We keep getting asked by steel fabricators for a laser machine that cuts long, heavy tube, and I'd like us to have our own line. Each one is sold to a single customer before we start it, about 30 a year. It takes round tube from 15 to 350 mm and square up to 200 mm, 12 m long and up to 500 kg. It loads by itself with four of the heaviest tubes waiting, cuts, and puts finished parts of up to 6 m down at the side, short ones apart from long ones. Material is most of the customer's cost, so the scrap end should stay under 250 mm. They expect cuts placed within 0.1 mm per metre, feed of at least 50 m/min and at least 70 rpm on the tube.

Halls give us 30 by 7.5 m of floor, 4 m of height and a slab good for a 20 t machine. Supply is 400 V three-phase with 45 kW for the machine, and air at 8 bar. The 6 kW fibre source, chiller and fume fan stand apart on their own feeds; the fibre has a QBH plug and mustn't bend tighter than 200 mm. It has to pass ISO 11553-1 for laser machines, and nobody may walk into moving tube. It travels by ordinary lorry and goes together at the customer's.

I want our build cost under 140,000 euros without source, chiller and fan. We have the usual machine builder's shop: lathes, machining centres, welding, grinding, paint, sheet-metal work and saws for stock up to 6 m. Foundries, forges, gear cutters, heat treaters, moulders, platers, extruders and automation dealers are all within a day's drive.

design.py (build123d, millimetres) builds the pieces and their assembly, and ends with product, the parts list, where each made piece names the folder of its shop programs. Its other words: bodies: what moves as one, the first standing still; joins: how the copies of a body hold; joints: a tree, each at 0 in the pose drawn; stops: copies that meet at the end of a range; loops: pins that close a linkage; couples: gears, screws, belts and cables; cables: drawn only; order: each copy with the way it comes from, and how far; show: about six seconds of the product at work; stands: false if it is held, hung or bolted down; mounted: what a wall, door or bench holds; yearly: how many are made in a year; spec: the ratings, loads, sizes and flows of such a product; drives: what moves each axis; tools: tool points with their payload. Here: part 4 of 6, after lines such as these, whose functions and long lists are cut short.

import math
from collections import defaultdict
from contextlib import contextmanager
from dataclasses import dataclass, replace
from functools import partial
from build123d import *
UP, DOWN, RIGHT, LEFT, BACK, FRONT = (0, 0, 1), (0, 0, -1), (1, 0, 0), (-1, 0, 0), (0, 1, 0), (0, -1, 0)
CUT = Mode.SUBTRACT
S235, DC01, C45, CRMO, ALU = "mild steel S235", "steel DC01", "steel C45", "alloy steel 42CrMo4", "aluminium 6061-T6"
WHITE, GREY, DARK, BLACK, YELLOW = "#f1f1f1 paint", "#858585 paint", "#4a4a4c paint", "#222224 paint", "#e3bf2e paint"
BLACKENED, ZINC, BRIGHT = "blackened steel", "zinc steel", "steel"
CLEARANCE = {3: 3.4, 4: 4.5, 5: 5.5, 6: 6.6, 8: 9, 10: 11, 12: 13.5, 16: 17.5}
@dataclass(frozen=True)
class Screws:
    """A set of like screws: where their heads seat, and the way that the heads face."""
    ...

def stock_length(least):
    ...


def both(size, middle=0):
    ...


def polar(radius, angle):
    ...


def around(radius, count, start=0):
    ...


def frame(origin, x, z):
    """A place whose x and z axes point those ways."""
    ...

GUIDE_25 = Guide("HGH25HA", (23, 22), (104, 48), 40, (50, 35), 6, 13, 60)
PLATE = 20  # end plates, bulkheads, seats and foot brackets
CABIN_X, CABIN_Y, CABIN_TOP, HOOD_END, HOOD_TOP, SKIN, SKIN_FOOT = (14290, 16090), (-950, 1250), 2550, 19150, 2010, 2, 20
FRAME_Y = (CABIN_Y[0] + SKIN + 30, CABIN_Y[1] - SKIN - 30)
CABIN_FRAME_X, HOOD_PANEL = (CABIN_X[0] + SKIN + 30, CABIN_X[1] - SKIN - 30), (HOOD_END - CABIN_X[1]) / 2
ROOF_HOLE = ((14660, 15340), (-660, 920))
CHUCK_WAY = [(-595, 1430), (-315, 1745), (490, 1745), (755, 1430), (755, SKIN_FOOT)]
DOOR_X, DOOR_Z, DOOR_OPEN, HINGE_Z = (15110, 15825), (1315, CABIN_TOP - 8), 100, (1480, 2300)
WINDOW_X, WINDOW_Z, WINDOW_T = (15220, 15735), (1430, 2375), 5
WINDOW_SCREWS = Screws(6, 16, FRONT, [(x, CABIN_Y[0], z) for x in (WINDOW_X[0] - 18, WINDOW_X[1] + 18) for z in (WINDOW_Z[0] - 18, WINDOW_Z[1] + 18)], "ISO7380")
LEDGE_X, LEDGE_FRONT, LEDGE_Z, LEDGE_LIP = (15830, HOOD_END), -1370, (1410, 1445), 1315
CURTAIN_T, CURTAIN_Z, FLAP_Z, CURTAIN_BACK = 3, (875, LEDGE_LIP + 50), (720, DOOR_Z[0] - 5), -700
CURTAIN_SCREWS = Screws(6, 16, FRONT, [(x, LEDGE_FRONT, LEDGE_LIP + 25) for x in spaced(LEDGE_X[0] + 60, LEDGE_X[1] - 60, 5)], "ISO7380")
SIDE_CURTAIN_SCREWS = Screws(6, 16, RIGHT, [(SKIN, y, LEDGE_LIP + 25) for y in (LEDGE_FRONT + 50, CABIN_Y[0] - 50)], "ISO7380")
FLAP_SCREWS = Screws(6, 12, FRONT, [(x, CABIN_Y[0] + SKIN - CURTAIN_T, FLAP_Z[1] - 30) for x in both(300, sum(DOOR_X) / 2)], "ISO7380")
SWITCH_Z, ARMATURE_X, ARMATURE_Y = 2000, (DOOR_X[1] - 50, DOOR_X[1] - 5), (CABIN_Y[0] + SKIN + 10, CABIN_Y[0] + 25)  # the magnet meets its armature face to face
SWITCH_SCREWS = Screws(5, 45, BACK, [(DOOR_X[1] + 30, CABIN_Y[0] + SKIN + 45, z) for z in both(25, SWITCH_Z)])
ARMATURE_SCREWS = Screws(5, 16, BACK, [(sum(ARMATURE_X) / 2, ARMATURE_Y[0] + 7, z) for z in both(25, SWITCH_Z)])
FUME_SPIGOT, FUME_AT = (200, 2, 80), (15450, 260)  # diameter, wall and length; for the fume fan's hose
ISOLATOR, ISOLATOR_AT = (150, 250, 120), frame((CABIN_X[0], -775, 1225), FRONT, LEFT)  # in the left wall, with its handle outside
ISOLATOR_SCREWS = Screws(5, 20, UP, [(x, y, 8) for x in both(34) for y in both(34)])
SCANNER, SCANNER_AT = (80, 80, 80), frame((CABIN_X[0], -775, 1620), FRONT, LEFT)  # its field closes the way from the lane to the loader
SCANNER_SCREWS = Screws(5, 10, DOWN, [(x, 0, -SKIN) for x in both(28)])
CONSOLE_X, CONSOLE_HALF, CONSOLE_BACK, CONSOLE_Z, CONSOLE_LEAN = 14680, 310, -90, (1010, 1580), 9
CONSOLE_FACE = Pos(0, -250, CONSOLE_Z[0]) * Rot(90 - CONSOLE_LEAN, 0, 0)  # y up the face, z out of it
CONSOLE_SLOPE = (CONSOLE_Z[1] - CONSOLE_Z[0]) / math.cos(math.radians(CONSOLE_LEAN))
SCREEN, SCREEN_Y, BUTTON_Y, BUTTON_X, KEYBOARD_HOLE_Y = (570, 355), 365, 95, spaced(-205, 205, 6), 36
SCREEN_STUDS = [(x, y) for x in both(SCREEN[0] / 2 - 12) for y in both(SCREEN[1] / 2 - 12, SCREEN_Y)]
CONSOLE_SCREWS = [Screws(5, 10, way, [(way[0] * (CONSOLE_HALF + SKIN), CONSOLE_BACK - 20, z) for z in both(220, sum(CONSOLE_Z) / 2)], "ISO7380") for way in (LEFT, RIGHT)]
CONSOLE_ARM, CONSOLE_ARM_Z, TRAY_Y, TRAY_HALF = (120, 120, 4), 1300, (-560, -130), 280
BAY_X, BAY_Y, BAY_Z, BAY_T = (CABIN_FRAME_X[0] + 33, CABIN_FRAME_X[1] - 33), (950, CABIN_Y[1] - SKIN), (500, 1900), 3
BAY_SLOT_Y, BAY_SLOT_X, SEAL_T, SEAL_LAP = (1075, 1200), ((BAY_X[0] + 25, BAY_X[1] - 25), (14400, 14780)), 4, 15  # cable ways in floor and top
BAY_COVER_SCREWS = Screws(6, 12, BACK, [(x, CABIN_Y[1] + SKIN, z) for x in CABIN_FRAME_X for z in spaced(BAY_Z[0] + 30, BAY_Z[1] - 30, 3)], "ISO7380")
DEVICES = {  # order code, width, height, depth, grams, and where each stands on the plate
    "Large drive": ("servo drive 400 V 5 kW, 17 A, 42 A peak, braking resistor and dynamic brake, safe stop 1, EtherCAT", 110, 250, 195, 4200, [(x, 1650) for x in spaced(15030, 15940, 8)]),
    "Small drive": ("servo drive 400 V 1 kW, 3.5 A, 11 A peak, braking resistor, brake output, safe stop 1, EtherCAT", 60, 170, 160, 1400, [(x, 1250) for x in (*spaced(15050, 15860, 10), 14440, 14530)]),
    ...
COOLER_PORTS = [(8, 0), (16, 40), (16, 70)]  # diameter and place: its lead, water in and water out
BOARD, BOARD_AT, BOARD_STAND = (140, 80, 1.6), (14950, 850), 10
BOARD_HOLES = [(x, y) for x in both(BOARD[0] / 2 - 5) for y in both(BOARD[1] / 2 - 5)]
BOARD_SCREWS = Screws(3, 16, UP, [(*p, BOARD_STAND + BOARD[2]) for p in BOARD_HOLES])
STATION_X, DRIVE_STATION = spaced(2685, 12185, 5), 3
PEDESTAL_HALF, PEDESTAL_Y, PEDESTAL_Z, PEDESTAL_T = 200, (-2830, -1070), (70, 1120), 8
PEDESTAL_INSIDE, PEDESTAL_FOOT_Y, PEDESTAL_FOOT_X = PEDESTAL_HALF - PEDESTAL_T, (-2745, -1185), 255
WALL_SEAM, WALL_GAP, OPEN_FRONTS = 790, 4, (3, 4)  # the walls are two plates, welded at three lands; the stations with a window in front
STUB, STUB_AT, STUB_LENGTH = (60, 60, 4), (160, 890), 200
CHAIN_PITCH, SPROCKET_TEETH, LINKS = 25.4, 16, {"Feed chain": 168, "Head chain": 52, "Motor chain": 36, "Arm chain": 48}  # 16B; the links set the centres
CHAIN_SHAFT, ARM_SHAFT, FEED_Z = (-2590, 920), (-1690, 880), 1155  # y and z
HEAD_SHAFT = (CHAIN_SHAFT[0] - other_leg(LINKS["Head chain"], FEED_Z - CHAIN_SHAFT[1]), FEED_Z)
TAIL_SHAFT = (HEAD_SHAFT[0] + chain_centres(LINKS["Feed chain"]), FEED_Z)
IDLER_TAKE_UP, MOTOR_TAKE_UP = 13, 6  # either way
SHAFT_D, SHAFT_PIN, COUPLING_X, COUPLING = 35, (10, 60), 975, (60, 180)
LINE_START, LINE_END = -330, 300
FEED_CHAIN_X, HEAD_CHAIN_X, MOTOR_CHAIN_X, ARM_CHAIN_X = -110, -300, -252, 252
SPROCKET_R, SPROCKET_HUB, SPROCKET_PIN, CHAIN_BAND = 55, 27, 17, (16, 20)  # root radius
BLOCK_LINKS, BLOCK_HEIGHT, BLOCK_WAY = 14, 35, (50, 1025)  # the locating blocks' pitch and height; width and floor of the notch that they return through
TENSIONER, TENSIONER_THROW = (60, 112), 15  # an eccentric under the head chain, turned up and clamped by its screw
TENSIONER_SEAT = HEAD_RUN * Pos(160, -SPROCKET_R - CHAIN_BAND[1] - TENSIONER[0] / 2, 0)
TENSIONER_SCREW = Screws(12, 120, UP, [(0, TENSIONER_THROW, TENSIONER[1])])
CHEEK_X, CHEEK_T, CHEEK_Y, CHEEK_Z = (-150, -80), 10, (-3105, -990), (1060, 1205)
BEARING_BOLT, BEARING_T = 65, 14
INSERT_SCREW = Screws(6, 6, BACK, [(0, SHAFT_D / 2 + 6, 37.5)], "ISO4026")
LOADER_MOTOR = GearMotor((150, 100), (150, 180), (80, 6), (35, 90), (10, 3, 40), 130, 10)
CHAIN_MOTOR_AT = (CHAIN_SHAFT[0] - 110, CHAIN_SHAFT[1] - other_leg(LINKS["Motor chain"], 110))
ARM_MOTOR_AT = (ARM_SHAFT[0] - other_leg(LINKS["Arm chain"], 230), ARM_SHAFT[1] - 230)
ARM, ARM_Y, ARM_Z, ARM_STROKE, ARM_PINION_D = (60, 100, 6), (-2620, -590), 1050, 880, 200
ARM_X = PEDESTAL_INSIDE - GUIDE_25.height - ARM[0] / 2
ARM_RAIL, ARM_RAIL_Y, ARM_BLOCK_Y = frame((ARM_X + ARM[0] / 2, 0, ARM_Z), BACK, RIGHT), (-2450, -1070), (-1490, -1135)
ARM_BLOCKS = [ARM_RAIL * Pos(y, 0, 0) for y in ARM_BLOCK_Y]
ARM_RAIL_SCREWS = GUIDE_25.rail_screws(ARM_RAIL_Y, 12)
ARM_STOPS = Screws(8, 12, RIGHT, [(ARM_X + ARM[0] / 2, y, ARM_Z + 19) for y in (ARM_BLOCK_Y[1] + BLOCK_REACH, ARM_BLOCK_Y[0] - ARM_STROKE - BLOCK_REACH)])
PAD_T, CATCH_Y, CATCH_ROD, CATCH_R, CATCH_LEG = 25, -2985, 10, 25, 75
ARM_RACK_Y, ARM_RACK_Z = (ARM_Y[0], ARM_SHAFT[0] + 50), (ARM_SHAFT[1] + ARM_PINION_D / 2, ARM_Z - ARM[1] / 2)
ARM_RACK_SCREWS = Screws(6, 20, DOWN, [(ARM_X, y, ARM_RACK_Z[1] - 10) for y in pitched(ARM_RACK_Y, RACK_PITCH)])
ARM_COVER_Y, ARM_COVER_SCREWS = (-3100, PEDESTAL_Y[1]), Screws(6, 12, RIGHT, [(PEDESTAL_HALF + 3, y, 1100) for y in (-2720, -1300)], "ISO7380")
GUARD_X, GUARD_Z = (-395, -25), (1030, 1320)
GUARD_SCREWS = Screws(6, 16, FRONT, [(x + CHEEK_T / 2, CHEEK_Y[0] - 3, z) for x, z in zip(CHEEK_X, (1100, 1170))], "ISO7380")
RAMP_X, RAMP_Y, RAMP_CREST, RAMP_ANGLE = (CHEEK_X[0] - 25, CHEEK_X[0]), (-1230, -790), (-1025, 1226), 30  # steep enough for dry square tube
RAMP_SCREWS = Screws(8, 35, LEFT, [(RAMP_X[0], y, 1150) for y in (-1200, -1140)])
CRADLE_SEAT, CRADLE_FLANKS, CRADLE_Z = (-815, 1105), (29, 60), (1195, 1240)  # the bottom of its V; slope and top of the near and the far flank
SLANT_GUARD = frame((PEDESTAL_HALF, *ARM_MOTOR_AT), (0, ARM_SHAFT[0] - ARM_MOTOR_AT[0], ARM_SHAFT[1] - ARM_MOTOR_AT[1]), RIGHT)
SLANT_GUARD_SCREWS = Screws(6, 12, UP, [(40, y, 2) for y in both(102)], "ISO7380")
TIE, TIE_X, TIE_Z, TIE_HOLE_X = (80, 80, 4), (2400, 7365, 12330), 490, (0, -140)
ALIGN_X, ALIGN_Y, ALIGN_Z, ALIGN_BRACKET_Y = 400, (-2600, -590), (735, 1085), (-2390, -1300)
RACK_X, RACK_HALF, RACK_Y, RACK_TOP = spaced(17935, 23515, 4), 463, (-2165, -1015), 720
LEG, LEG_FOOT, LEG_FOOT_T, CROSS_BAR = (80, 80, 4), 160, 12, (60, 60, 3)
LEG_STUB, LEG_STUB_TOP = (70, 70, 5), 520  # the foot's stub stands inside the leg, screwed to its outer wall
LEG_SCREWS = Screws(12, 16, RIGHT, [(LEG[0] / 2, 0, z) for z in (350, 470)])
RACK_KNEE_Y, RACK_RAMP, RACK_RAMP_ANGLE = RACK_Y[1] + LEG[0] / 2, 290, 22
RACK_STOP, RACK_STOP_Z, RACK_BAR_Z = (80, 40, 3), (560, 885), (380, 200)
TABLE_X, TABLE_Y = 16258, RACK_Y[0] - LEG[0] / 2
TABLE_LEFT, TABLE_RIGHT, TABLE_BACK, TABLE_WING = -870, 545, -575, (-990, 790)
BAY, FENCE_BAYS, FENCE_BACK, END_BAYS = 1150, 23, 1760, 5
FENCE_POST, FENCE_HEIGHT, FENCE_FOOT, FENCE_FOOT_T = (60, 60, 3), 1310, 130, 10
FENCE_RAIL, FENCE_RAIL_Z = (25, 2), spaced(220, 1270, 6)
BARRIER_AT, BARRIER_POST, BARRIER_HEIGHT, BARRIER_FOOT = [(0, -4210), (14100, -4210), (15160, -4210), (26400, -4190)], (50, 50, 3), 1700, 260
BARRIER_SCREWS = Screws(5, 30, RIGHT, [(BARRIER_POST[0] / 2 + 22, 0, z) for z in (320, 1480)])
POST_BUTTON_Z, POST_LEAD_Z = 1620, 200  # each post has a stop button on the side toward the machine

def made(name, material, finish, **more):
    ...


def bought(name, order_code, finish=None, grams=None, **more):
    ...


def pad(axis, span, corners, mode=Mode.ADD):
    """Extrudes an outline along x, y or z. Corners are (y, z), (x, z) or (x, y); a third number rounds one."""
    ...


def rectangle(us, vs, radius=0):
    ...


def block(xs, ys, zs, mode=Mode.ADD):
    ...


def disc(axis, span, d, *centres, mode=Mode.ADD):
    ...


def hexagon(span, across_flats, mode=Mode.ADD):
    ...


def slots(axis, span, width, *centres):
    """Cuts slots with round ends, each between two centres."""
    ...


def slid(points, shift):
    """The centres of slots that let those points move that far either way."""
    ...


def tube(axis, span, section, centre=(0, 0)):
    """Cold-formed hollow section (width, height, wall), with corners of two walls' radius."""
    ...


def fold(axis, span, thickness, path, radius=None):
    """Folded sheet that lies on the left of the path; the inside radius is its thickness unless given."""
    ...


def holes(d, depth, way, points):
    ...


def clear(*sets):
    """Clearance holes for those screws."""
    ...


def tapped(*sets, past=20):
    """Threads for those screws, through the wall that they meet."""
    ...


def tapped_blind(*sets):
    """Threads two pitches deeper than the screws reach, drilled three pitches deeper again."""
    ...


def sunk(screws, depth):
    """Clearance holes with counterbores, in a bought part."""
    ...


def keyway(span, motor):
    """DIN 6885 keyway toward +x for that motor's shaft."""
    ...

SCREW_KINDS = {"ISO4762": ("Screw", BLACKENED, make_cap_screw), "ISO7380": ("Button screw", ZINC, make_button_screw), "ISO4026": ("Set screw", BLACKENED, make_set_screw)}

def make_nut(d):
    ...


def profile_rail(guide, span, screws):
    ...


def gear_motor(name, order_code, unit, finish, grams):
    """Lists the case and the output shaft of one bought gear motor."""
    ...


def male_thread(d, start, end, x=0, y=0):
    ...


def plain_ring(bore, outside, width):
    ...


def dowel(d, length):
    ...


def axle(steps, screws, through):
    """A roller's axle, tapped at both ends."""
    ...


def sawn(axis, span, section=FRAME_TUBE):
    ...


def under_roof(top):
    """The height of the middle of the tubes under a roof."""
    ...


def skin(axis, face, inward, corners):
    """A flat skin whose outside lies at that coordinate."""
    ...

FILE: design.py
@made("Roof collar", DC01, BLACK)
def make_roof_collar():
    (left, right), (front, back) = ROOF_HOLE
    with BuildPart() as collar:  # half of the light trap round the opening
        fold("z", (CABIN_TOP - SKIN - 110, CABIN_TOP - SKIN), SKIN, [((left - right) / 2, (front - back) / 2 + 4), ((left - right) / 2, (back - front) / 2), ((right - left) / 2 - 4, (back - front) / 2)])
    return collar.part


@made("Cabin side", DC01, WHITE)
def make_cabin_side():
    (front, back), top = CABIN_Y, CABIN_TOP - SKIN
    with BuildPart() as side:
        skin("x", CABIN_X[0], 1, [(front, SKIN_FOOT), (CHUCK_WAY[0][0], SKIN_FOOT), *CHUCK_WAY, (back, SKIN_FOOT), (back, top), (front, top)])
        clear(ISOLATOR_SCREWS.moved(ISOLATOR_AT), SCANNER_SCREWS.moved(SCANNER_AT))
        holes(14, SKIN, LEFT, [ISOLATOR_AT.position, SCANNER_AT.position])  # for the handle's shaft and the scanner's lead
    return side.part


@made("Cabin step", DC01, WHITE)
def make_cabin_step():
    with BuildPart() as step:
        skin("x", CABIN_X[1], -1, rectangle(CABIN_Y, (HOOD_TOP - SKIN, CABIN_TOP - SKIN)))
    return step.part


@made("Cabin front", DC01, WHITE)
def make_cabin_front():
    with BuildPart() as front:
        skin("y", CABIN_Y[0], 1, rectangle((CABIN_X[0] + SKIN, DOOR_X[0] - 5), (SKIN_FOOT, CABIN_TOP - SKIN)))
        disc("y", both(5, CABIN_Y[0]), 60, (CONSOLE_X, CONSOLE_ARM_Z), mode=CUT)
    return front.part


@made("Cabin strip", DC01, WHITE)
def make_cabin_strip():
    with BuildPart() as strip:
        skin("y", CABIN_Y[0], 1, rectangle((DOOR_X[1] + 5, CABIN_X[1] - SKIN), (DOOR_Z[0], CABIN_TOP - SKIN)))
    return strip.part


@made("Cabin back", DC01, WHITE)
def make_cabin_back():
    with BuildPart() as back:
        skin("y", CABIN_Y[1], -1, rectangle((CABIN_X[0] + SKIN, CABIN_X[1] - SKIN), (SKIN_FOOT, CABIN_TOP - SKIN)))
        pad("y", both(5, CABIN_Y[1]), rectangle((BAY_X[0] + 5, BAY_X[1] - 5), (BAY_Z[0] + 10, BAY_Z[1] - 10), 10), CUT)
        disc("y", both(5, CABIN_Y[1]), FUME_SPIGOT[0] - 2 * FUME_SPIGOT[1], FUME_AT, mode=CUT)
        clear(BAY_COVER_SCREWS)
    return back.part


@made("Fume spigot", S235, WHITE)
def make_fume_spigot():
    (d, wall, length), back = FUME_SPIGOT, CABIN_Y[1]
    with BuildPart() as spigot:
        disc("y", (back, back + length), d, FUME_AT)
        disc("y", (back, back + length), d - 2 * wall, FUME_AT, mode=CUT)
    return spigot.part


@made("Cabin door", DC01, WHITE)
def make_cabin_door():
    face = CABIN_Y[0]
    with BuildPart() as door:
        fold("z", (DOOR_Z[0], under_roof(CABIN_TOP) - 32), SKIN, [(DOOR_X[0], face + 22), (DOOR_X[0], face), (DOOR_X[1], face), (DOOR_X[1], face + 22)])
        block((DOOR_X[0] + 5, DOOR_X[1] - 5), (face, face + SKIN), DOOR_Z)
        pad("y", (face, face + SKIN), rectangle(WINDOW_X, WINDOW_Z, 35), CUT)
        clear(WINDOW_SCREWS)
    return door.part


@made("Window", "acrylic", "#1d4a14 plastic")
def make_window():
    inside = CABIN_Y[0] + SKIN
    with BuildPart() as window:  # laser filter for 1070 nm
        pad("y", (inside, inside + WINDOW_T), rectangle((WINDOW_X[0] - 35, WINDOW_X[1] + 35), (WINDOW_Z[0] - 35, WINDOW_Z[1] + 35), 15))
        clear(WINDOW_SCREWS)
    return window.part


DOOR_HINGE_NAME = "weld-on hinge 16 x 100 with 100 degree stop"


@bought("Hinge pin half", DOOR_HINGE_NAME, WHITE, 150, material=S235)
def make_hinge_pin_half():
    with BuildPart() as half:
        disc("z", (-50, 0), 15.8)
        block((-25, -3), (0, 8), (-50, -10))
        with Locations(Rot(0, 0, -DOOR_OPEN)):  # the stop
            with Locations((15, -3, -25)):
                Box(26, 6, 50)
            with Locations((18.5, -3, 25)):
                Box(19, 6, 50)
        disc("z", (0, 35), 8)
        disc("z", (30, 35), 11)
    return half.part


@bought("Hinge eye half", DOOR_HINGE_NAME, WHITE, 90, material=S235)
def make_hinge_eye_half():
    with BuildPart() as half:
        disc("z", (0.05, 50), 15.8)
        block((3, 28), (0, 8), (10, 50))
        disc("z", (0, 30), 8.1, mode=CUT)
        disc("z", (29.9, 35.1), 11.1, mode=CUT)
    return half.part

@bought("Door switch", "coded safety switch 24 V, two channels, with holding magnet of 500 N", YELLOW, 380)
def make_door_switch():
    back = SWITCH_SCREWS.seats[0][1]
    with BuildPart() as switch:
        block((DOOR_X[1] + 12, DOOR_X[1] + 48), (ARMATURE_Y[0], back), both(36, SWITCH_Z))
        block((ARMATURE_X[0], DOOR_X[1] + 12), (ARMATURE_Y[1], back), both(36, SWITCH_Z))
        clear(SWITCH_SCREWS)
    return switch.part


@bought("Door armature", "coded armature plate for the safety switch", ZINC, 300)
def make_door_armature():
    with BuildPart() as armature:
        block(ARMATURE_X, ARMATURE_Y, both(36, SWITCH_Z))
        sunk(ARMATURE_SCREWS, 6)
    return armature.part


@made("Armature pad", S235, WHITE)
def make_armature_pad():
    with BuildPart() as backing:
        block(ARMATURE_X, (CABIN_Y[0] + SKIN, ARMATURE_Y[0]), both(36, SWITCH_Z))
        tapped(ARMATURE_SCREWS)
    return backing.part


@made("Drop flap", "rubber", "black rubber")
def make_drop_flap():
    inside = CABIN_Y[0] + SKIN
    with BuildPart() as flap:
        pad("y", (inside - CURTAIN_T, inside), rectangle((DOOR_X[0], LEDGE_X[0] - 2), FLAP_Z))
        wing, top = TABLE_X + TABLE_WING[0], TABLE_WING[1] + 10
        pad("y", (inside - CURTAIN_T, inside), [(wing - 5, FLAP_Z[0]), (wing + 70, FLAP_Z[0]), (wing + 5, top), (wing - 5, top)], CUT)  # for the table's wing
        clear(FLAP_SCREWS)
    return flap.part


@made("Hood panel", DC01, WHITE)
def make_hood_panel():
    with BuildPart() as panel:
        fold("x", (1, HOOD_PANEL - SKIN), SKIN, [(CABIN_Y[1], HOOD_TOP), (CABIN_Y[0], HOOD_TOP), (CABIN_Y[0], LEDGE_Z[1] - 40)])
    return panel.part


@made("Hood back", DC01, WHITE)
def make_hood_back():
    with BuildPart() as back:
        skin("y", CABIN_Y[1], -1, rectangle((1, HOOD_PANEL - SKIN), (SKIN_FOOT, HOOD_TOP - SKIN)))
    return back.part


def lining(axis, span, us, vs):
    with BuildPart() as mat:  # swallows stray light and noise
        pad(axis, span, rectangle(us, vs))
    return mat.part


@made("Hood lining", "rubber", "black rubber")
def make_hood_lining():
    return lining("y", (CABIN_Y[1] - SKIN - CURTAIN_T, CABIN_Y[1] - SKIN), (65, HOOD_PANEL - 65), (SKIN_FOOT, under_roof(HOOD_TOP) - 35))


@made("Cabin lining", "rubber", "black rubber")
def make_cabin_lining():
    return lining("x", (CABIN_X[0] + SKIN, CABIN_X[0] + SKIN + CURTAIN_T), (FRAME_Y[0] + 35, BAY_Y[0] - 5), (CHUCK_WAY[1][1] + 5, under_roof(CABIN_TOP) - 35))


@made("Hood end", DC01, WHITE)
def make_hood_end():
    front, back = CABIN_Y
    with BuildPart() as end:
        skin("x", HOOD_END, -1, [(front, LEDGE_LIP), (CHUCK_WAY[0][0], LEDGE_LIP), *CHUCK_WAY, (back, SKIN_FOOT), (back, HOOD_TOP), (front, HOOD_TOP, 4)])
    return end.part


@made("Hood ledge", DC01, WHITE)
def make_hood_ledge():
    with BuildPart() as ledge:
        fold("x", (LEDGE_X[0] + SKIN, LEDGE_X[1] - SKIN), SKIN, [(CABIN_Y[0] - 0.2, LEDGE_Z[1]), (LEDGE_FRONT, LEDGE_Z[0]), (LEDGE_FRONT, LEDGE_LIP)])
        clear(CURTAIN_SCREWS)
    return ledge.part


@made("Ledge end", DC01, WHITE)
def make_ledge_end():
    with BuildPart() as end:
        skin("x", 0, 1, [(CABIN_Y[0], LEDGE_LIP), (CABIN_Y[0], LEDGE_Z[1]), (LEDGE_FRONT, LEDGE_Z[0], 4), (LEDGE_FRONT, LEDGE_LIP)])
        clear(SIDE_CURTAIN_SCREWS)
    return end.part


@made("Front curtain", "rubber", "black rubber")
def make_front_curtain():
    inside = LEDGE_FRONT + SKIN
    with BuildPart() as curtain:  # finished tubes roll out under it
        pad("y", (inside, inside + CURTAIN_T), rectangle((LEDGE_X[0] + SKIN, LEDGE_X[1] - SKIN), CURTAIN_Z))
        clear(CURTAIN_SCREWS)
    return curtain.part


def side_curtain(back):
    with BuildPart() as curtain:
        pad("x", (-CURTAIN_T, 0), rectangle((LEDGE_FRONT + SKIN + CURTAIN_T, back), CURTAIN_Z))
        clear(SIDE_CURTAIN_SCREWS)
    return curtain.part


@made("End curtain", "rubber", "black rubber")
def make_end_curtain():
    return side_curtain(CURTAIN_BACK)


@made("Short curtain", "rubber", "black rubber")
def make_short_curtain():
    return side_curtain(CABIN_Y[0] - 2)


def console_outline():
    foot, top = ((CONSOLE_FACE * Pos(0, y, 0)).position for y in (0, CONSOLE_SLOPE))
    return [(CONSOLE_BACK, CONSOLE_Z[1]), (top.Y, top.Z), (foot.Y, foot.Z), (CONSOLE_BACK, CONSOLE_Z[0])]


@made("Console arm", S235, WHITE)
def make_console_arm():
    with BuildPart() as arm:
        tube("y", (CONSOLE_BACK, 0), CONSOLE_ARM, (0, CONSOLE_ARM_Z))
    return arm.part


@made("Console back", DC01, WHITE)
def make_console_back():
    half = CONSOLE_HALF - 0.2
    with BuildPart() as back:
        fold("z", (CONSOLE_Z[0] + 4, CONSOLE_Z[1] - 4), 3, [(half, CONSOLE_BACK - 35), (half, CONSOLE_BACK), (-half, CONSOLE_BACK), (-half, CONSOLE_BACK - 35)])
        disc("y", both(5, CONSOLE_BACK), 60, (0, CONSOLE_ARM_Z), mode=CUT)
        tapped(*CONSOLE_SCREWS, past=0)
    return back.part


@made("Console front", DC01, WHITE)
def make_console_front():
    on_face = lambda spots: [(CONSOLE_FACE * Pos(*p, 0)).position for p in spots]
    out = Plane(CONSOLE_FACE).z_dir
    with BuildPart() as front:
        fold("x", both(CONSOLE_HALF), SKIN, console_outline())
        with Locations(CONSOLE_FACE * Pos(0, SCREEN_Y, 0)):
            Box(SCREEN[0] - 50, SCREEN[1] - 50, 10, mode=CUT)
        holes(CLEARANCE[6], 5, out, on_face(SCREEN_STUDS))
        holes(16.5, 5, out, on_face([*[(x, BUTTON_Y) for x in BUTTON_X], (0, KEYBOARD_HOLE_Y)]))
    return front.part


@made("Console cheek", DC01, WHITE)
def make_console_cheek():
    back, top, foot, low = console_outline()
    with BuildPart() as cheek:
        skin("x", CONSOLE_HALF, 1, [back, (*top, 4), (*foot, 4), low])
        clear(CONSOLE_SCREWS[1])
    return cheek.part


@made("Keyboard tray", DC01, WHITE)
def make_keyboard_tray():
    with BuildPart() as tray:
        fold("y", TRAY_Y, SKIN, [(TRAY_HALF, CONSOLE_Z[0] - 45), (TRAY_HALF, CONSOLE_Z[0]), (-TRAY_HALF, CONSOLE_Z[0]), (-TRAY_HALF, CONSOLE_Z[0] - 45)])
    return tray.part


@bought("Keyboard", "sealed keyboard, USB", "#e8e8e8 plastic", 900)
def make_keyboard():
    with BuildPart() as keyboard:
        pad("z", (0, 12), rectangle(both(210), both(75), 8))
        with Locations((0, 0, 13)), GridLocations(28, 26, 14, 5):
            Box(22, 20, 2)
    return keyboard.part


@bought("Panel PC", "panel PC 24 in, 24 V 60 W, with CNC and EtherCAT master", "#141416 plastic", 6500, threads=[t for p in SCREEN_STUDS for t in male_thread(6, 0, -12, *p)])
def make_panel_pc():
    with BuildPart() as pc:
        pad("z", (0, 5), rectangle(both(SCREEN[0] / 2), both(SCREEN[1] / 2, SCREEN_Y), 6))
        block(both(SCREEN[0] / 2 - 26), both(SCREEN[1] / 2 - 26, SCREEN_Y), (-45, 0))
        disc("z", (-12, 0), 6, *SCREEN_STUDS)
    return pc.part


def button(head, height):
    with BuildPart() as knob:
        disc("z", (0, 5), 24)
        disc("z", (5, height), head)
        fillet(knob.edges().sort_by(Axis.Z)[-1], 3)
        disc("z", (-35, 0), 16)
    return knob.part


@bought("Push button", "push button M16, 24 V 1 A", "#707074 plastic", 15, threads=male_thread(16, 0, -22))
def make_push_button():
    return button(20, 10)


@bought("Stop button", "emergency stop button M16, two NC contacts, 24 V 3 A", "#c0281e plastic", 30, threads=male_thread(16, 0, -22))
def make_stop_button():
    return button(32, 22)


@bought("Cable gland", "cable gland M16 for 4 mm cable", "#e8e8e8 plastic", 6, threads=male_thread(16, 0, -20))
def make_cable_gland():
    with BuildPart() as gland:  # for the keyboard's lead
        hexagon((0, 12), 20)
        disc("z", (-20, 0), 16)
        disc("z", (-20, 12), 4.2, mode=CUT)
    return gland.part


# ---------------------------------------------------------------- Electrics


def on_bay(x, z):
    """A place on the mounting plate: x along the bed, y down, z out of the plate."""
    return frame((x, BAY_Y[0] + BAY_T, z), RIGHT, BACK)


def device_screws(name):
    return Screws(5, 8, UP, [(0, y, 3) for y in both(DEVICES[name][2] / 2 + 9)])


def device(name):
    width, height, depth = DEVICES[name][1:4]
    with BuildPart() as case:
        block(both(width / 2), both(height / 2 + 18), (0, 3))
        pad("z", (3, depth - 12), rectangle(both(width / 2), both(height / 2), 3))
        block(both(width / 2 - 8), (0, height / 2 - 8), (depth - 12, depth))  # plug-in terminals
        if name == "Bay cooler":
            for d, x in COOLER_PORTS:
                disc("z", (depth - 3, depth), d, (x, height / 4), mode=CUT)
        clear(device_screws(name))
    return case.part


for name, (code, *_, grams, _) in DEVICES.items():
    bought(name, code, YELLOW if name == "Safety relay" else "#3d4148 plastic", grams)(partial(device, name))


@made("Drive bay", S235, BLACK)
def make_drive_bay():
    with BuildPart() as bay:
        fold("x", BAY_X, BAY_T, [(BAY_Y[1], BAY_Z[1]), (BAY_Y[0], BAY_Z[1]), (BAY_Y[0], BAY_Z[0]), (BAY_Y[1], BAY_Z[0])])
        for z, xs in zip(BAY_Z, BAY_SLOT_X):
            pad("z", both(5, z), rectangle(xs, BAY_SLOT_Y, 10), CUT)
        tapped(*[device_screws(name).moved(*[on_bay(*spot) for spot in row[-1]]) for name, row in DEVICES.items()], BOARD_SCREWS.moved(on_bay(*BOARD_AT)))
    return bay.part


@made("Bay end", S235, BLACK)
def make_bay_end():
    with BuildPart() as end:
        block((0, 3), BAY_Y, BAY_Z)
    return end.part


def bay_seal(xs, low):
    """A sheet over a cable way, with a tight hole for each cable that runs through it."""
    span, grown = (low, low + SEAL_T), lambda sizes: (sizes[0] - SEAL_LAP, sizes[1] + SEAL_LAP)
    with BuildPart() as seal:
        pad("z", span, rectangle(grown(xs), grown(BAY_SLOT_Y), 10))
        for lead in cables:
            for (_, start, _), (_, end, _) in zip(lead["through"], lead["through"][1:]):
                if (start[2] - low) * (end[2] - low) < 0 and xs[0] < start[0] < xs[1] and BAY_SLOT_Y[0] < start[1] < BAY_SLOT_Y[1]:
                    disc("z", span, lead["d"], tuple(start[:2]), mode=CUT)
    return seal.part


@made("Floor seal", "rubber", "black rubber")
def make_floor_seal():
    return bay_seal(BAY_SLOT_X[0], BAY_Z[0] + BAY_T)


@made("Top seal", "rubber", "black rubber")
def make_top_seal():
    return bay_seal(BAY_SLOT_X[1], BAY_Z[1])


@made("Bay cover", DC01, WHITE)
def make_bay_cover():
    with BuildPart() as cover:
        pad("y", (CABIN_Y[1], CABIN_Y[1] + SKIN), rectangle((CABIN_FRAME_X[0] - 20, CABIN_FRAME_X[1] + 20), BAY_Z, 10))
        clear(BAY_COVER_SCREWS)
    return cover.part


@bought("Main switch", "enclosed switch-disconnector 400 V 125 A, three poles", "#3d4148 plastic", 2600, threads=ISOLATOR_SCREWS.threads(10, 24))
def make_main_switch():
    width, height, depth = ISOLATOR
    with BuildPart() as switch:  # z = 0 is the outside of the wall
        pad("z", (-SKIN - depth, -SKIN), rectangle(both(width / 2), both(height / 2), 6))
        disc("z", (-40, 0), 12.1, mode=CUT)
        tapped(ISOLATOR_SCREWS, past=4)
    return switch.part


@bought("Switch handle", "red and yellow door handle for the disconnector, for three padlocks", "#c0281e plastic", 180)
def make_switch_handle():
    with BuildPart() as handle:
        pad("z", (0, 8), rectangle(both(44), both(44), 6))
        disc("z", (8, 20), 66)
        pad("z", (20, 42), rectangle(both(8), both(36), 6))
        disc("z", (-35, 0), 12)
        clear(ISOLATOR_SCREWS)
    return handle.part


@bought("Lane scanner", "safety laser scanner 24 V, 275 degrees, 4 m, two OSSD outputs", YELLOW, 670, threads=SCANNER_SCREWS.threads(2, 14))
def make_lane_scanner():
    width, height, depth = SCANNER
    with BuildPart() as scanner:
        pad("z", (0, depth - 30), rectangle(both(width / 2), both(height / 2), 10))
        disc("z", (depth - 30, depth), width - 10)
        tapped(SCANNER_SCREWS, past=4)
    return scanner.part


@made("Valve board", "FR4", "green plastic")
def make_valve_board():
    with BuildPart() as board:
        pad("z", (0, BOARD[2]), rectangle(both(BOARD[0] / 2), both(BOARD[1] / 2)))
        disc("z", (0, BOARD[2]), 3.2, *BOARD_HOLES, mode=CUT)
    return board.part


@bought("Board spacer", "nylon spacer 3.2 x 7 x 10", "white plastic")
def make_board_spacer():
    return plain_ring(3.2, 7, BOARD_STAND)


# ---------------------------------------------------------------- Loader

gear_motor("Loader motor", "servo gear motor 1.5 kW 7 N m with brake and absolute encoder, on planetary gearbox 80:1", LOADER_MOTOR, "#46558f paint", 27000)


def shaft_seat(x, shaft, side):
    """Where a flange bearing sits: its bolts lie upright, or level on the head shaft, and it faces to the left (side -1) or right."""
    return frame((x, *shaft), UP if shaft != HEAD_SHAFT else BACK, (side, 0, 0))


def bearing_screws(through):
    return Screws(12, stock_length(BEARING_T + through), UP, [(x, 0, BEARING_T) for x in both(BEARING_BOLT)])


def lower_wall():
    """As the right one, from its outer face."""
    pad("x", (-PEDESTAL_T, 0), rectangle(PEDESTAL_Y, (PEDESTAL_Z[0], WALL_SEAM)))


def motor_wall(at, shaft, screws=None):
    """The motor slides along its chain to tighten it."""
    span, shift = (-PEDESTAL_T, 0), tuple((Vector(shaft) - Vector(at)).normalized() * MOTOR_TAKE_UP)
    with BuildPart() as wall:
        lower_wall()
        slots("x", span, LOADER_MOTOR.pilot[0] + 1, *slid([at], shift))
        slots("x", span, CLEARANCE[LOADER_MOTOR.screw], *slid([seat[1:] for seat in LOADER_MOTOR.screws(0).moved(frame((0, *at), BACK, RIGHT)).seats], shift))
        if screws:
            tapped(screws.moved(Pos(-PEDESTAL_HALF, 0, 0) * SLANT_GUARD))
    return wall.part


@made("Pedestal wall", S235, GREY)
def make_pedestal_wall():
    with BuildPart() as wall:
        lower_wall()
    return wall.part


@made("Upper wall", S235, GREY)
def make_upper_wall():
    span, here, (front, back) = (-PEDESTAL_T, 0), Pos(-PEDESTAL_HALF, 0, 0), PEDESTAL_Y
    with BuildPart() as wall:  # as the right one, from its outer face
        pad("x", span, rectangle(PEDESTAL_Y, (WALL_SEAM, PEDESTAL_Z[1])))
        for ys in ((front + 80, (front + back) / 2 - 40), ((front + back) / 2 + 40, back - 80)):
            block(span, ys, (WALL_SEAM, WALL_SEAM + WALL_GAP), CUT)
        disc("x", span, SHAFT_D + 10, CHAIN_SHAFT, ARM_SHAFT, mode=CUT)
        tapped(bearing_screws(PEDESTAL_T).moved(*[shaft_seat(0, shaft, 1) for shaft in (CHAIN_SHAFT, ARM_SHAFT)]), ARM_COVER_SCREWS.moved(here))
        tapped(TENSIONER_SCREW.moved(Pos(PEDESTAL_INSIDE, 0, 0) * TENSIONER_SEAT))
        clear(GUIDE_25.block_screws(PEDESTAL_T).moved(*ARM_BLOCKS).moved(here))
    return wall.part


@made("Chain motor wall", S235, GREY)
def make_chain_motor_wall():
    return motor_wall(CHAIN_MOTOR_AT, CHAIN_SHAFT)


@made("Arm motor wall", S235, GREY)
def make_arm_motor_wall():
    return motor_wall(ARM_MOTOR_AT, ARM_SHAFT, SLANT_GUARD_SCREWS)


def pedestal_end_holes(span):
    """The notch for the feed chain's blocks, and the tie beam's threads."""
    pad("y", span, rectangle(both(BLOCK_WAY[0] / 2, FEED_CHAIN_X), (BLOCK_WAY[1], FEED_Z), 8), CUT)
    disc("y", span, 10, *[(x, TIE_Z) for x in TIE_HOLE_X], mode=CUT)


def pedestal_front(window):
    span = (PEDESTAL_Y[0], PEDESTAL_Y[0] + PEDESTAL_T)
    with BuildPart() as front:
        pad("y", span, rectangle(both(PEDESTAL_INSIDE), (PEDESTAL_Z[0], CHEEK_Z[0])))
        if window:
            pad("y", span, rectangle(both(PEDESTAL_INSIDE - 25), (600, 940), 20), CUT)
        pedestal_end_holes(span)
    return front.part


@made("Pedestal front", S235, GREY)
def make_pedestal_front():
    return pedestal_front(window=True)


@made("Closed front", S235, GREY)
def make_closed_front():
    return pedestal_front(window=False)


@made("Pedestal back", S235, GREY)
def make_pedestal_back():
    span, side, low = (PEDESTAL_Y[1] - PEDESTAL_T, PEDESTAL_Y[1]), PEDESTAL_INSIDE, ARM_RACK_Z[0] - 15
    with BuildPart() as back:
        pad("y", span, [(-side, PEDESTAL_Z[0]), (side, PEDESTAL_Z[0]), (side, low), (ARM_X - 55, low, 15), (ARM_X - 55, CHEEK_Z[0]), (-side, CHEEK_Z[0])])
        pedestal_end_holes(span)
    return back.part


@made("Back stub", S235, BLACK)
def make_back_stub():
    with BuildPart() as stub:
        tube("y", (PEDESTAL_Y[1], PEDESTAL_Y[1] + STUB_LENGTH), STUB, STUB_AT)
    return stub.part


@made("Pedestal foot", S235, GREY)
def make_pedestal_foot():
    span = (PEDESTAL_Z[0] - PLATE, PEDESTAL_Z[0])
    with BuildPart() as foot:
        pad("z", span, rectangle(both(PEDESTAL_FOOT_X + 50), both(85), 15))
        disc("z", span, 24, *[(x, 0) for x in both(PEDESTAL_FOOT_X)], mode=CUT)
    return foot.part


@made("Chain cheek", S235, GREY)
def make_chain_cheek():
    here = Pos(-CHEEK_X[0], 0, 0)
    with BuildPart() as cheek:
        pad("x", (0, CHEEK_T), [(CHEEK_Y[0], CHEEK_Z[0]), (CHEEK_Y[1], CHEEK_Z[0], 30), (CHEEK_Y[1], CHEEK_Z[1], 30), (CHEEK_Y[0], CHEEK_Z[1])])
        disc("x", (0, CHEEK_T), SHAFT_D + 10, HEAD_SHAFT, mode=CUT)
        slots("x", (0, CHEEK_T), CLEARANCE[10], *slid([TAIL_SHAFT], (IDLER_TAKE_UP, 0)))
        tapped(bearing_screws(CHEEK_T).moved(shaft_seat(CHEEK_T, HEAD_SHAFT, 1)), RAMP_SCREWS.moved(here))
        tapped_blind(*[GUARD_SCREWS.moved(Pos(-x, 0, 0)) for x in CHEEK_X])
    return cheek.part


@made("Chain track", S235, GREY)
def make_chain_track():
    top = HEAD_SHAFT[1] + SPROCKET_R - 0.5
    with BuildPart() as track:
        block((CHEEK_X[0] + CHEEK_T, CHEEK_X[1]), (HEAD_SHAFT[0] + 90, TAIL_SHAFT[0] - 90), (top - 15, top))
    return track.part


@made("Chain roof", S235, GREY)
def make_chain_roof():
    with BuildPart() as roof:  # over the short chain to the head shaft
        fold("x", (HEAD_CHAIN_X - 35, -PEDESTAL_HALF), 3, [(CHAIN_SHAFT[0] + 110, CHAIN_SHAFT[1] + 40), (HEAD_SHAFT[0] + 35, HEAD_SHAFT[1] + 90), (CHEEK_Y[0] + 10, HEAD_SHAFT[1] + 90)])
    return roof.part


def flange_bearing():
    with BuildPart() as housing:
        with BuildSketch():
            Circle(44)
            with Locations(*[(x, 0) for x in both(BEARING_BOLT)]):
                Circle(16)
            make_hull()
        extrude(amount=BEARING_T)
        disc("z", (0, 32), 84)
        disc("z", (0, 32), 47.1, mode=CUT)
        disc("z", (11.95, 24.05), 60.1, mode=CUT)
        clear(bearing_screws(0))
    return housing.part


FLANGE_BEARING = "flange bearing unit UCFL207"
bought("Flange bearing", FLANGE_BEARING, BLACK, 850)(flange_bearing)
bought("Head bearing", FLANGE_BEARING, "#1f9d6b paint", 850)(flange_bearing)


@bought("Flange bearing insert", FLANGE_BEARING, BRIGHT, 330, threads=INSERT_SCREW.threads(0, 6))
def make_flange_bearing_insert():
    with BuildPart() as insert:
        disc("z", (1, 43), 47)
        disc("z", (12, 24), 60)
        disc("z", (0, 43), SHAFT_D, mode=CUT)
        tapped(INSERT_SCREW, past=2)
    return insert.part


def pinned_shaft(span, pins):
    with BuildPart() as shaft:
        disc("x", span, SHAFT_D)
        disc("z", both(SHAFT_D), SHAFT_PIN[0], *[(x, 0) for x in pins if span[0] < x < span[1]], mode=CUT)
    return shaft.part


def line_shaft(first, last):
    pitch = STATION_X[1] - STATION_X[0]
    ends = [x for joint in (COUPLING_X - pitch, COUPLING_X) for x in both(COUPLING[1] / 4, joint)]
    hubs = [HEAD_CHAIN_X - SPROCKET_PIN, MOTOR_CHAIN_X - SPROCKET_PIN, ARM_X - 28, ARM_CHAIN_X + SPROCKET_PIN]
    return pinned_shaft((LINE_START if first else COUPLING_X - pitch + 1, LINE_END if last else COUPLING_X - 1), ends + hubs)


@made("First line shaft", C45, BRIGHT)
def make_first_line_shaft():
    return line_shaft(True, False)


@made("Line shaft", C45, BRIGHT)
def make_line_shaft():
    return line_shaft(False, False)


@made("Last line shaft", C45, BRIGHT)
def make_last_line_shaft():
    return line_shaft(False, True)


@made("Head shaft", C45, BRIGHT)
def make_head_shaft():
    return pinned_shaft((LINE_START, CHEEK_X[1] + CHEEK_T + 45), [HEAD_CHAIN_X - SPROCKET_PIN, FEED_CHAIN_X - SPROCKET_PIN])


@made("Shaft coupling", C45, BLACKENED)
def make_shaft_coupling():
    with BuildPart() as sleeve:
        disc("x", both(COUPLING[1] / 2), COUPLING[0])
        disc("x", both(COUPLING[1] / 2), SHAFT_D + 0.2, mode=CUT)
        disc("z", both(COUPLING[0]), SHAFT_PIN[0], *[(x, 0) for x in both(COUPLING[1] / 4)], mode=CUT)
    return sleeve.part


@bought("Shaft pin", f"ISO2338 {SHAFT_PIN[0]}x{SHAFT_PIN[1]}")
def make_shaft_pin():
    return dowel(*SHAFT_PIN)


def sprocket_wheel(bore):
    """Drawn to its root circle, about x, with its hub to the left."""
    disc("x", both(CHAIN_BAND[0] / 2), 2 * SPROCKET_R)
    disc("x", (-SPROCKET_HUB, 0), 60)
    disc("x", both(SPROCKET_HUB), bore, mode=CUT)


@bought("Sprocket", "sprocket 16B-1, 16 teeth, bored 35 and cross-drilled", BLACKENED, 1400)
def make_sprocket():
    with BuildPart() as sprocket:
        sprocket_wheel(SHAFT_D + 0.04)
        disc("z", both(40), SHAFT_PIN[0], (-SPROCKET_PIN, 0), mode=CUT)
    return sprocket.part


@bought("Motor sprocket", "sprocket 16B-1, 16 teeth, bored 35 with keyway, and end cap", BLACKENED, 1500)
def make_motor_sprocket():
    end, middle = LOADER_MOTOR.shaft[1], ARM_CHAIN_X - PEDESTAL_INSIDE
    with BuildPart() as sprocket:
        disc("z", both(CHAIN_BAND[0] / 2, middle), 2 * SPROCKET_R)
        disc("z", (middle, end + 4), 60)
        disc("z", (0, end), LOADER_MOTOR.shaft[0], mode=CUT)
        keyway((0, end), LOADER_MOTOR)
        clear(LOADER_MOTOR.end_screw(4))
    return sprocket.part


@bought("Idler sprocket", "idler sprocket 16B-1, 16 teeth, with ball bearing 20", BLACKENED, 1300)
def make_idler_sprocket():
    with BuildPart() as idler:
        disc("x", both(CHAIN_BAND[0] / 2), 2 * SPROCKET_R)
        disc("x", both(29.8), 40)
        disc("x", both(30), 20.04, mode=CUT)
    return idler.part


IDLER_AXLE_SCREWS = Screws(10, 25, RIGHT, [(CHEEK_X[1] + CHEEK_T, *TAIL_SHAFT)]), Screws(10, 25, LEFT, [(CHEEK_X[0], *TAIL_SHAFT)])
IDLER_AXLE_STEPS = [(20, CHEEK_X[1] - CHEEK_X[0] - CHEEK_T)]


@made("Idler axle", C45, BLACKENED)
def make_idler_axle():
    return axle(IDLER_AXLE_STEPS, IDLER_AXLE_SCREWS[0], CHEEK_T)


def roller_chain(first, second):
    """A closed chain round two sprockets, drawn as a band."""
    with BuildSketch(Plane.YZ) as band:
        for radius, mode in ((SPROCKET_R + CHAIN_BAND[1], Mode.ADD), (SPROCKET_R, CUT)):
            SlotCenterPoint((Vector(first) + Vector(second)) / 2, second, 2 * radius, mode=mode)
    extrude(band.sketch, amount=CHAIN_BAND[0] / 2 + 6, both=True)


def short_chain(first, second):
    with BuildPart() as chain:
        roller_chain(first, second)
    return chain.part


for name, wheels in {"Head chain": (CHAIN_SHAFT, HEAD_SHAFT), "Motor chain": (CHAIN_MOTOR_AT, CHAIN_SHAFT), "Arm chain": (ARM_MOTOR_AT, ARM_SHAFT)}.items():
    bought(name, f"roller chain 16B-1, {LINKS[name]} links", BLACKENED, round(2.7 * CHAIN_PITCH * LINKS[name], -1))(partial(short_chain, *wheels))


@made("Chain tensioner", C45, BLACKENED)
def make_chain_tensioner():
    with BuildPart() as eccentric:
        disc("z", (0, TENSIONER[1]), TENSIONER[0])
        clear(TENSIONER_SCREW)
    return eccentric.part


@bought("Feed chain", f"roller chain 16B-1, {LINKS['Feed chain']} links, with a locating block on every {BLOCK_LINKS}th", "#55555a paint", 14500)
def make_feed_chain():
    band = SPROCKET_R + CHAIN_BAND[1]
    with BuildPart() as chain:
        roller_chain(HEAD_SHAFT, TAIL_SHAFT)
        for link in range(3, (LINKS["Feed chain"] - SPROCKET_TEETH) // 2, BLOCK_LINKS):
            for side, start in ((1, HEAD_SHAFT[0]), (-1, TAIL_SHAFT[0])):  # carrying and returning run
                y, foot, tip = start + side * link * CHAIN_PITCH, FEED_Z + side * band, FEED_Z + side * (band + BLOCK_HEIGHT)
                pad("x", both(14), [(y - 25, foot), (y + 25, foot), (y + 8, tip), (y - 8, tip)])
    return chain.part


@made("Transfer arm", S235, BLACK)
def make_transfer_arm():
    with BuildPart() as arm:
        tube("y", ARM_Y, ARM, (ARM_X, ARM_Z))
        tapped(ARM_RAIL_SCREWS.moved(ARM_RAIL), ARM_STOPS, ARM_RACK_SCREWS, past=0)
    return arm.part


@made("Arm cradle", S235, BLACK)
def make_arm_cradle():
    low, (back, tip), (y, z) = ARM_Z - 35, (PEDESTAL_Y[1] + 15, ARM_Y[1] + 15), CRADLE_SEAT
    near, far = ((top - z) / math.tan(math.radians(slope)) for slope, top in zip(CRADLE_FLANKS, CRADLE_Z))
    with BuildPart() as cradle:  # the far flank stands higher than the chain, and stops a tube that rolls off it
        pad("x", (0, 10), [(back, low), (tip, low, 15), (tip, CRADLE_Z[1] - 45, 10), (tip - 45, CRADLE_Z[1], 10), (y + far, CRADLE_Z[1], 10), (y, z, 5), (y - near, CRADLE_Z[0], 10), (back, CRADLE_Z[0], 10)])
    return cradle.part


@made("Guide pad", S235, BLACK)
def make_guide_pad():
    with BuildPart() as backing:  # stiffens the wall behind the block that takes the arm's overhang
        block((PEDESTAL_HALF, PEDESTAL_HALF + PAD_T), both(65, ARM_BLOCK_Y[1]), both(30, ARM_Z))
        clear(GUIDE_25.block_screws(PEDESTAL_T + PAD_T).moved(ARM_BLOCKS[1]))
    return backing.part


def catch_legs():
    return [x + CHEEK_T / 2 for x in CHEEK_X]


@made("Chain catcher", S235, GREY)
def make_chain_catcher():
    (left, right), top, low = catch_legs(), CHEEK_Z[0], CHEEK_Z[0] - CATCH_LEG - CATCH_R
    with BuildPart() as loop:
        with BuildLine() as path:
            FilletPolyline((left, CATCH_Y, top), (left, CATCH_Y, low), (right, CATCH_Y, low), (right, CATCH_Y, top), radius=CATCH_R)
        with BuildSketch(Plane((left, CATCH_Y, top))) as rod:
            Circle(CATCH_ROD / 2)
        sweep(rod.sketch, path.line)
    return loop.part


@bought("Arm rail", "profile rail HGR25, 1380 long", BRIGHT, 4420)
def make_arm_rail():
    return profile_rail(GUIDE_25, ARM_RAIL_Y, ARM_RAIL_SCREWS)


ARM_RACK_SET = "rack set, module 4, 980 long, with 50-tooth pinion"


@bought("Arm rack", ARM_RACK_SET, BLACKENED, 4450)
def make_arm_rack():
    with BuildPart() as rack:  # drawn to its pitch line
        block(both(15, ARM_X), ARM_RACK_Y, ARM_RACK_Z)
        sunk(ARM_RACK_SCREWS, 12)
    return rack.part


@bought("Arm pinion", ARM_RACK_SET, BLACKENED, 7400)
def make_arm_pinion():
    with BuildPart() as pinion:  # drawn to its pitch circle
        disc("x", both(15), ARM_PINION_D - 0.2)
        disc("x", (-40, 0), 60)
        disc("x", both(40), SHAFT_D + 0.04, mode=CUT)
        disc("z", both(40), SHAFT_PIN[0], (-28, 0), mode=CUT)
    return pinion.part


@made("Arm cover", S235, GREY)
def make_arm_cover():
    side, top = PEDESTAL_HALF + 3, CHEEK_Z[1] - 5
    with BuildPart() as cover:
        fold("y", ARM_COVER_Y, 3, [(side, 1082), (side, 1135), (side - 70, top), (-20, top), (-20, top - 40)])
        clear(ARM_COVER_SCREWS)
    return cover.part


@made("Sprocket guard", S235, YELLOW)
def make_sprocket_guard():
    face = CHEEK_Y[0] - 3
    with BuildPart() as guard:
        fold("x", GUARD_X, 3, [(face + 70, GUARD_Z[1]), (face, GUARD_Z[1]), (face, GUARD_Z[0]), (face + 70, GUARD_Z[0])], 16)
        clear(GUARD_SCREWS)
    return guard.part


@made("Tube ramp", S235, BLACK)
def make_tube_ramp():
    (start, end), (y, z), low = RAMP_Y, RAMP_CREST, CHEEK_Z[0] + 10
    with BuildPart() as ramp:  # it runs down beside the cradle's near flank, to below its seat
        pad("x", RAMP_X, [(start, low), (end, low), (end, z - (end - y) * math.tan(math.radians(RAMP_ANGLE))), (y, z, 40), (start + 100, z, 40), (start, z - 26)])
        pad("x", RAMP_X, rectangle(both(IDLER_TAKE_UP + 15, TAIL_SHAFT[0]), both(15, FEED_Z), 8), CUT)  # window to the idler's screw
        clear(RAMP_SCREWS)
    return ramp.part


@made("Slant guard", DC01, "#c4c4c4 paint")
def make_slant_guard():
    with BuildPart() as guard:
        fold("x", (-80, 355), 2, [(120, 2), (85, 2), (85, 112), (-85, 112), (-85, 2), (-120, 2)])
        clear(SLANT_GUARD_SCREWS)
    return guard.part


@made("Tie beam", S235, GREY)
def make_tie_beam():
    with BuildPart() as beam:
        tube("x", (0, TIE_X[1] - TIE_X[0] - 1), TIE)
        disc("y", both(TIE[0]), CLEARANCE[10], *[(x - TIE_X[0], 0) for x in tie_holes()[:3]], mode=CUT)
    return beam.part


def tie_holes():
    """The second beam is the first one turned end for end."""
    first = [STATION_X[0], STATION_X[1], STATION_X[2] + TIE_HOLE_X[1]]
    return first + [TIE_X[0] + TIE_X[2] - x for x in first]


@made("Aligning plate", S235, GREY)
def make_aligning_plate():
    with BuildPart() as plate:  # shields the ends of the line shafts; it lies below the cradles, so that long tubes pass over it
        pad("x", (ALIGN_X, ALIGN_X + 10), rectangle(ALIGN_Y, ALIGN_Z, 10))
    return plate.part


@made("Aligning bracket", S235, GREY)
def make_aligning_bracket():
    with BuildPart() as bracket:
        pad("y", both(5), [(PEDESTAL_HALF, 400), (PEDESTAL_HALF + 25, 400), (ALIGN_X, ALIGN_Z[0] - 30), (ALIGN_X, 1020), (PEDESTAL_HALF, 1020)])
    return bracket.part

# ---------------------------------------------------------------- Racks, table, fence and light barriers


def anchored_foot(side, thickness, hole):
    with BuildPart() as foot:
        pad("z", (0, thickness), rectangle(both(side / 2), both(side / 2), 8))
        disc("z", (0, thickness), hole, *around((side / 2 - hole - 2) * math.sqrt(2), 4, 45), mode=CUT)
    return foot.part


@made("Leg foot", S235, GREY)
def make_leg_foot():
    return anchored_foot(LEG_FOOT, LEG_FOOT_T, 14)


@made("Leg", S235, GREY)
def make_leg():
    with BuildPart() as leg:
        tube("z", (LEG_FOOT_T, RACK_TOP - LEG[1]), LEG)
        clear(LEG_SCREWS)
    return leg.part


@made("Leg stub", S235, GREY)
def make_leg_stub():
    with BuildPart() as stub:
        tube("z", (LEG_FOOT_T, LEG_STUB_TOP), LEG_STUB, (LEG[0] / 2 - LEG[2] - LEG_STUB[0] / 2, 0))
        tapped(LEG_SCREWS, past=0)
    return stub.part


@made("Cross bar", S235, GREY)
def make_cross_bar():
    return sawn("x", both(RACK_HALF - LEG[0] / 2), CROSS_BAR)


def mitred(span):
    """Tube along y whose end at y = 0 is cut for half of the ramp's angle."""
    side = 1 if span[0] else -1
    with BuildPart() as rail:
        tube("y", (span[0] - 20 * (side < 0), span[1] + 20 * (side > 0)), LEG)
        split(bisect_by=Plane(origin=(0, 0, 0), z_dir=(0, *polar(1, side * RACK_RAMP_ANGLE / 2))), keep=Keep.BOTTOM if side > 0 else Keep.TOP)
    return rail.part


@made("Rack rail", S235, GREY)
def make_rack_rail():
    return mitred((RACK_Y[0] - LEG[0] / 2 - RACK_KNEE_Y, 0))


@made("Rack ramp", S235, GREY)
def make_rack_ramp():
    return mitred((0, RACK_RAMP))


@made("Rack stop", S235, GREY)
def make_rack_stop():
    return sawn("z", RACK_STOP_Z, RACK_STOP)


@made("Table top", S235, GREY)
def make_table_top():
    level = RACK_TOP - LEG[1]
    with BuildPart() as top:
        fold("y", (TABLE_Y, TABLE_BACK), 4, [(TABLE_WING[0], TABLE_WING[1]), (TABLE_LEFT, level), (TABLE_RIGHT, level), (TABLE_RIGHT, level - 70)])
    return top.part


@made("Table lip", S235, GREY)
def make_table_lip():
    level = RACK_TOP - LEG[1]
    with BuildPart() as lip:
        pad("y", (TABLE_Y - 4, TABLE_Y), [TABLE_WING, (TABLE_WING[0], level - 40), (TABLE_LEFT, level - 70), (TABLE_RIGHT, level - 70), (TABLE_RIGHT, level + 40), (TABLE_LEFT, level + 40)])
    return lip.part


@made("Fence foot", S235, YELLOW)
def make_fence_foot():
    return anchored_foot(FENCE_FOOT, FENCE_FOOT_T, 12)


@made("Fence post", S235, YELLOW)
def make_fence_post():
    with BuildPart() as post:
        tube("z", (FENCE_FOOT_T, FENCE_HEIGHT), FENCE_POST)
        disc("x", both(FENCE_POST[0]), FENCE_RAIL[0], *[(0, z) for z in FENCE_RAIL_Z], mode=CUT)
    return post.part


@made("End post", S235, YELLOW)
def make_end_post():
    return sawn("z", (FENCE_FOOT_T, FENCE_HEIGHT), FENCE_POST)


@bought("Post cap", "ribbed cap for 60 x 60 x 3 tube", "#e3bf2e plastic", 18)
def make_post_cap():
    half, wall = FENCE_POST[0] / 2, FENCE_POST[2]
    with BuildPart() as cap:
        pad("z", (0, 4), rectangle(both(half), both(half), 2 * wall))
        pad("z", (-14, 0), rectangle(both(half - wall), both(half - wall), wall))
        pad("z", (-14, 0), rectangle(both(half - wall - 2), both(half - wall - 2), 1), CUT)
    return cap.part


def fence_rail(bays):
    with BuildPart() as rail:
        span = (FENCE_POST[0] / 2, bays * BAY - FENCE_POST[0] / 2)
        disc("x", span, FENCE_RAIL[0])
        disc("x", span, FENCE_RAIL[0] - 2 * FENCE_RAIL[1], mode=CUT)
    return rail.part


FENCE_RAILS = {5: "Long rail", 3: "Middle rail", 2: "Short rail"}


@made(FENCE_RAILS[5], S235, YELLOW)
def make_long_rail():
    return fence_rail(5)


@made(FENCE_RAILS[3], S235, YELLOW)
def make_middle_rail():
    return fence_rail(3)


@made(FENCE_RAILS[2], S235, YELLOW)
def make_short_rail():
    return fence_rail(2)


@made("Barrier foot", S235, YELLOW)
def make_barrier_foot():
    return anchored_foot(BARRIER_FOOT, LEG_FOOT_T, 14)


@made("Barrier post", S235, YELLOW)
def make_barrier_post():
    with BuildPart() as post:
        tube("z", (LEG_FOOT_T, BARRIER_HEIGHT), BARRIER_POST)
        tapped(BARRIER_SCREWS, BARRIER_SCREWS.moved(Rot(0, 0, 180)), past=0)
        holes(16.5, 2 * BARRIER_POST[2], BACK, [(0, BARRIER_POST[1] / 2, z) for z in (POST_BUTTON_Z, POST_LEAD_Z)])
    return post.part


@made("Barrier gusset", S235, YELLOW)
def make_barrier_gusset():
    inside, tip = BARRIER_POST[0] / 2, BARRIER_FOOT / 2 - 15
    with BuildPart() as gusset:
        pad("y", both(4), [(inside, LEG_FOOT_T), (tip, LEG_FOOT_T), (tip, LEG_FOOT_T + 12), (inside + 12, 150), (inside, 150)])
    return gusset.part


@bought("Light barrier", "safety light grid 24 V, four beams, 20 m, two OSSD outputs", YELLOW, 1100)
def make_light_barrier():
    with BuildPart() as grid:
        pad("z", (290, 1510), rectangle((BARRIER_POST[0] / 2, BARRIER_POST[0] / 2 + 30), both(16), 3))
        sunk(BARRIER_SCREWS, 10)
    return grid.part


# ---------------------------------------------------------------- Where the copies stand, what holds them, and the order in which they go in

places, bodies, sockets = defaultdict(list), defaultdict(list, bed=[]), {}
order, joins, joints, couples, loops, stops, drives, mounted, cables = ([] for _ in range(9))


def numbers(vector):
    return [round(v, 4) + 0.0 for v in vector]


@dataclass
class Unit:
    """A sub-assembly: its datum in the machine, the body that it belongs to, and the list that takes its steps."""

    datum: Location
    body: str
    steps: list

    def at(self, place):
        return replace(self, datum=self.datum * place)

    def on(self, body):
        return replace(self, body=body)

    def point(self, point):
        return numbers((self.datum * Pos(point)).position)

    def way(self, way):
        return numbers((self.datum * Pos(way)).position - self.datum.position)

    def copy(self, name, place=Pos(), body=None):
        places[name].append(self.datum * place)
        bodies[body or self.body].append(f"{name}-{len(places[name])}")
        return bodies[body or self.body][-1]

    def step(self, copies, way=UP, travel=300, aside=None):
        """aside: a second move, for what has to come in round a corner."""
        way_in = {"path": [self.way(Vector(way) * travel), self.way(aside)]} if aside else {"from": self.way(way), "travel": travel}
        self.steps.append({"put": list(copies), **way_in})
        return copies

    def put(self, name, place=Pos(), way=UP, travel=300, **joined):
        """One copy in a step of its own; weld=[...] or press=[...] names what it is joined to."""
        return self.put_all(name, [place], way, travel, **joined)[0]

    def put_all(self, name, spots, way=UP, travel=300, aside=None, **joined):
        copies = self.step([self.copy(name, place) for place in spots], way, travel, aside)
        joins.extend([copy, other, how] for how, others in joined.items() for other in others for copy in copies)
        return copies

    def screw(self, screws, aside=None):
        title, finish, make = SCREW_KINDS[screws.kind]
        name = f"{title} M{screws.d}x{screws.length:g}"
        bought(name, f"{screws.kind} M{screws.d}x{screws.length:g}", finish)(partial(make, screws.d, screws.length))
        return self.put_all(name, [Location(Plane(seat, z_dir=screws.way)) for seat in screws.seats], screws.way, screws.length + 15, aside)

    def nuts(self, d, points, way, travel=60, aside=None):
        bought(f"Nut M{d}", f"ISO4032 M{d}", BLACKENED)(partial(make_nut, d))
        return self.put_all(f"Nut M{d}", [Location(Plane(point, z_dir=way)) for point in points], way, travel, aside)

    @contextmanager
    def bench(self, name, way=UP, travel=1000, aside=None):
        """What is put inside is built on the bench, then goes in as one."""
        jig = replace(self, steps=[])
        yield jig
        self.steps.append({"group": name, "steps": jig.steps})
        self.step(["@" + name], way, travel, aside)

    def joint(self, name, kind, at, axis, span=None, **more):
        """A joint on this unit's body; gives the unit on the body that it moves, which has the joint's name."""
        joints.append({"name": name, "type": kind, "on": self.body, "moves": name, "at": self.point(at), "axis": self.way(axis), **({"range": numbers(span)} if span else {}), **more})
        return self.on(name)

    def gear_motor(self, name, unit, through, output, turn=0, aside=None):
        """Fits a gear motor to a plate of that thickness at this datum, with its shaft on a hinge named output."""
        shaft = self.joint(output, "hinge", (0, 0, 0), UP).at(Rot(0, 0, turn))
        pair = self.step([self.copy(name), shaft.copy(name + " shaft")], DOWN, unit.shaft[1] + 10, aside)
        self.screw(unit.screws(through))
        sockets[output] = (self, unit)
        return pair, shaft


def couple(follows, drive, ratio, between, **more):
    couples.append({"follows": follows, "drive": drive, "ratio": round(ratio, 6), "between": between, **more})


def stop(joint, at, *between):
    stops.append({"joint": joint, "at": at, "between": list(between)})


def drive(joint, by, rated, peak, speed, **more):
    drives.append({"joint": joint, "by": by, "rated": rated, "peak": peak, "speed": speed, **more})
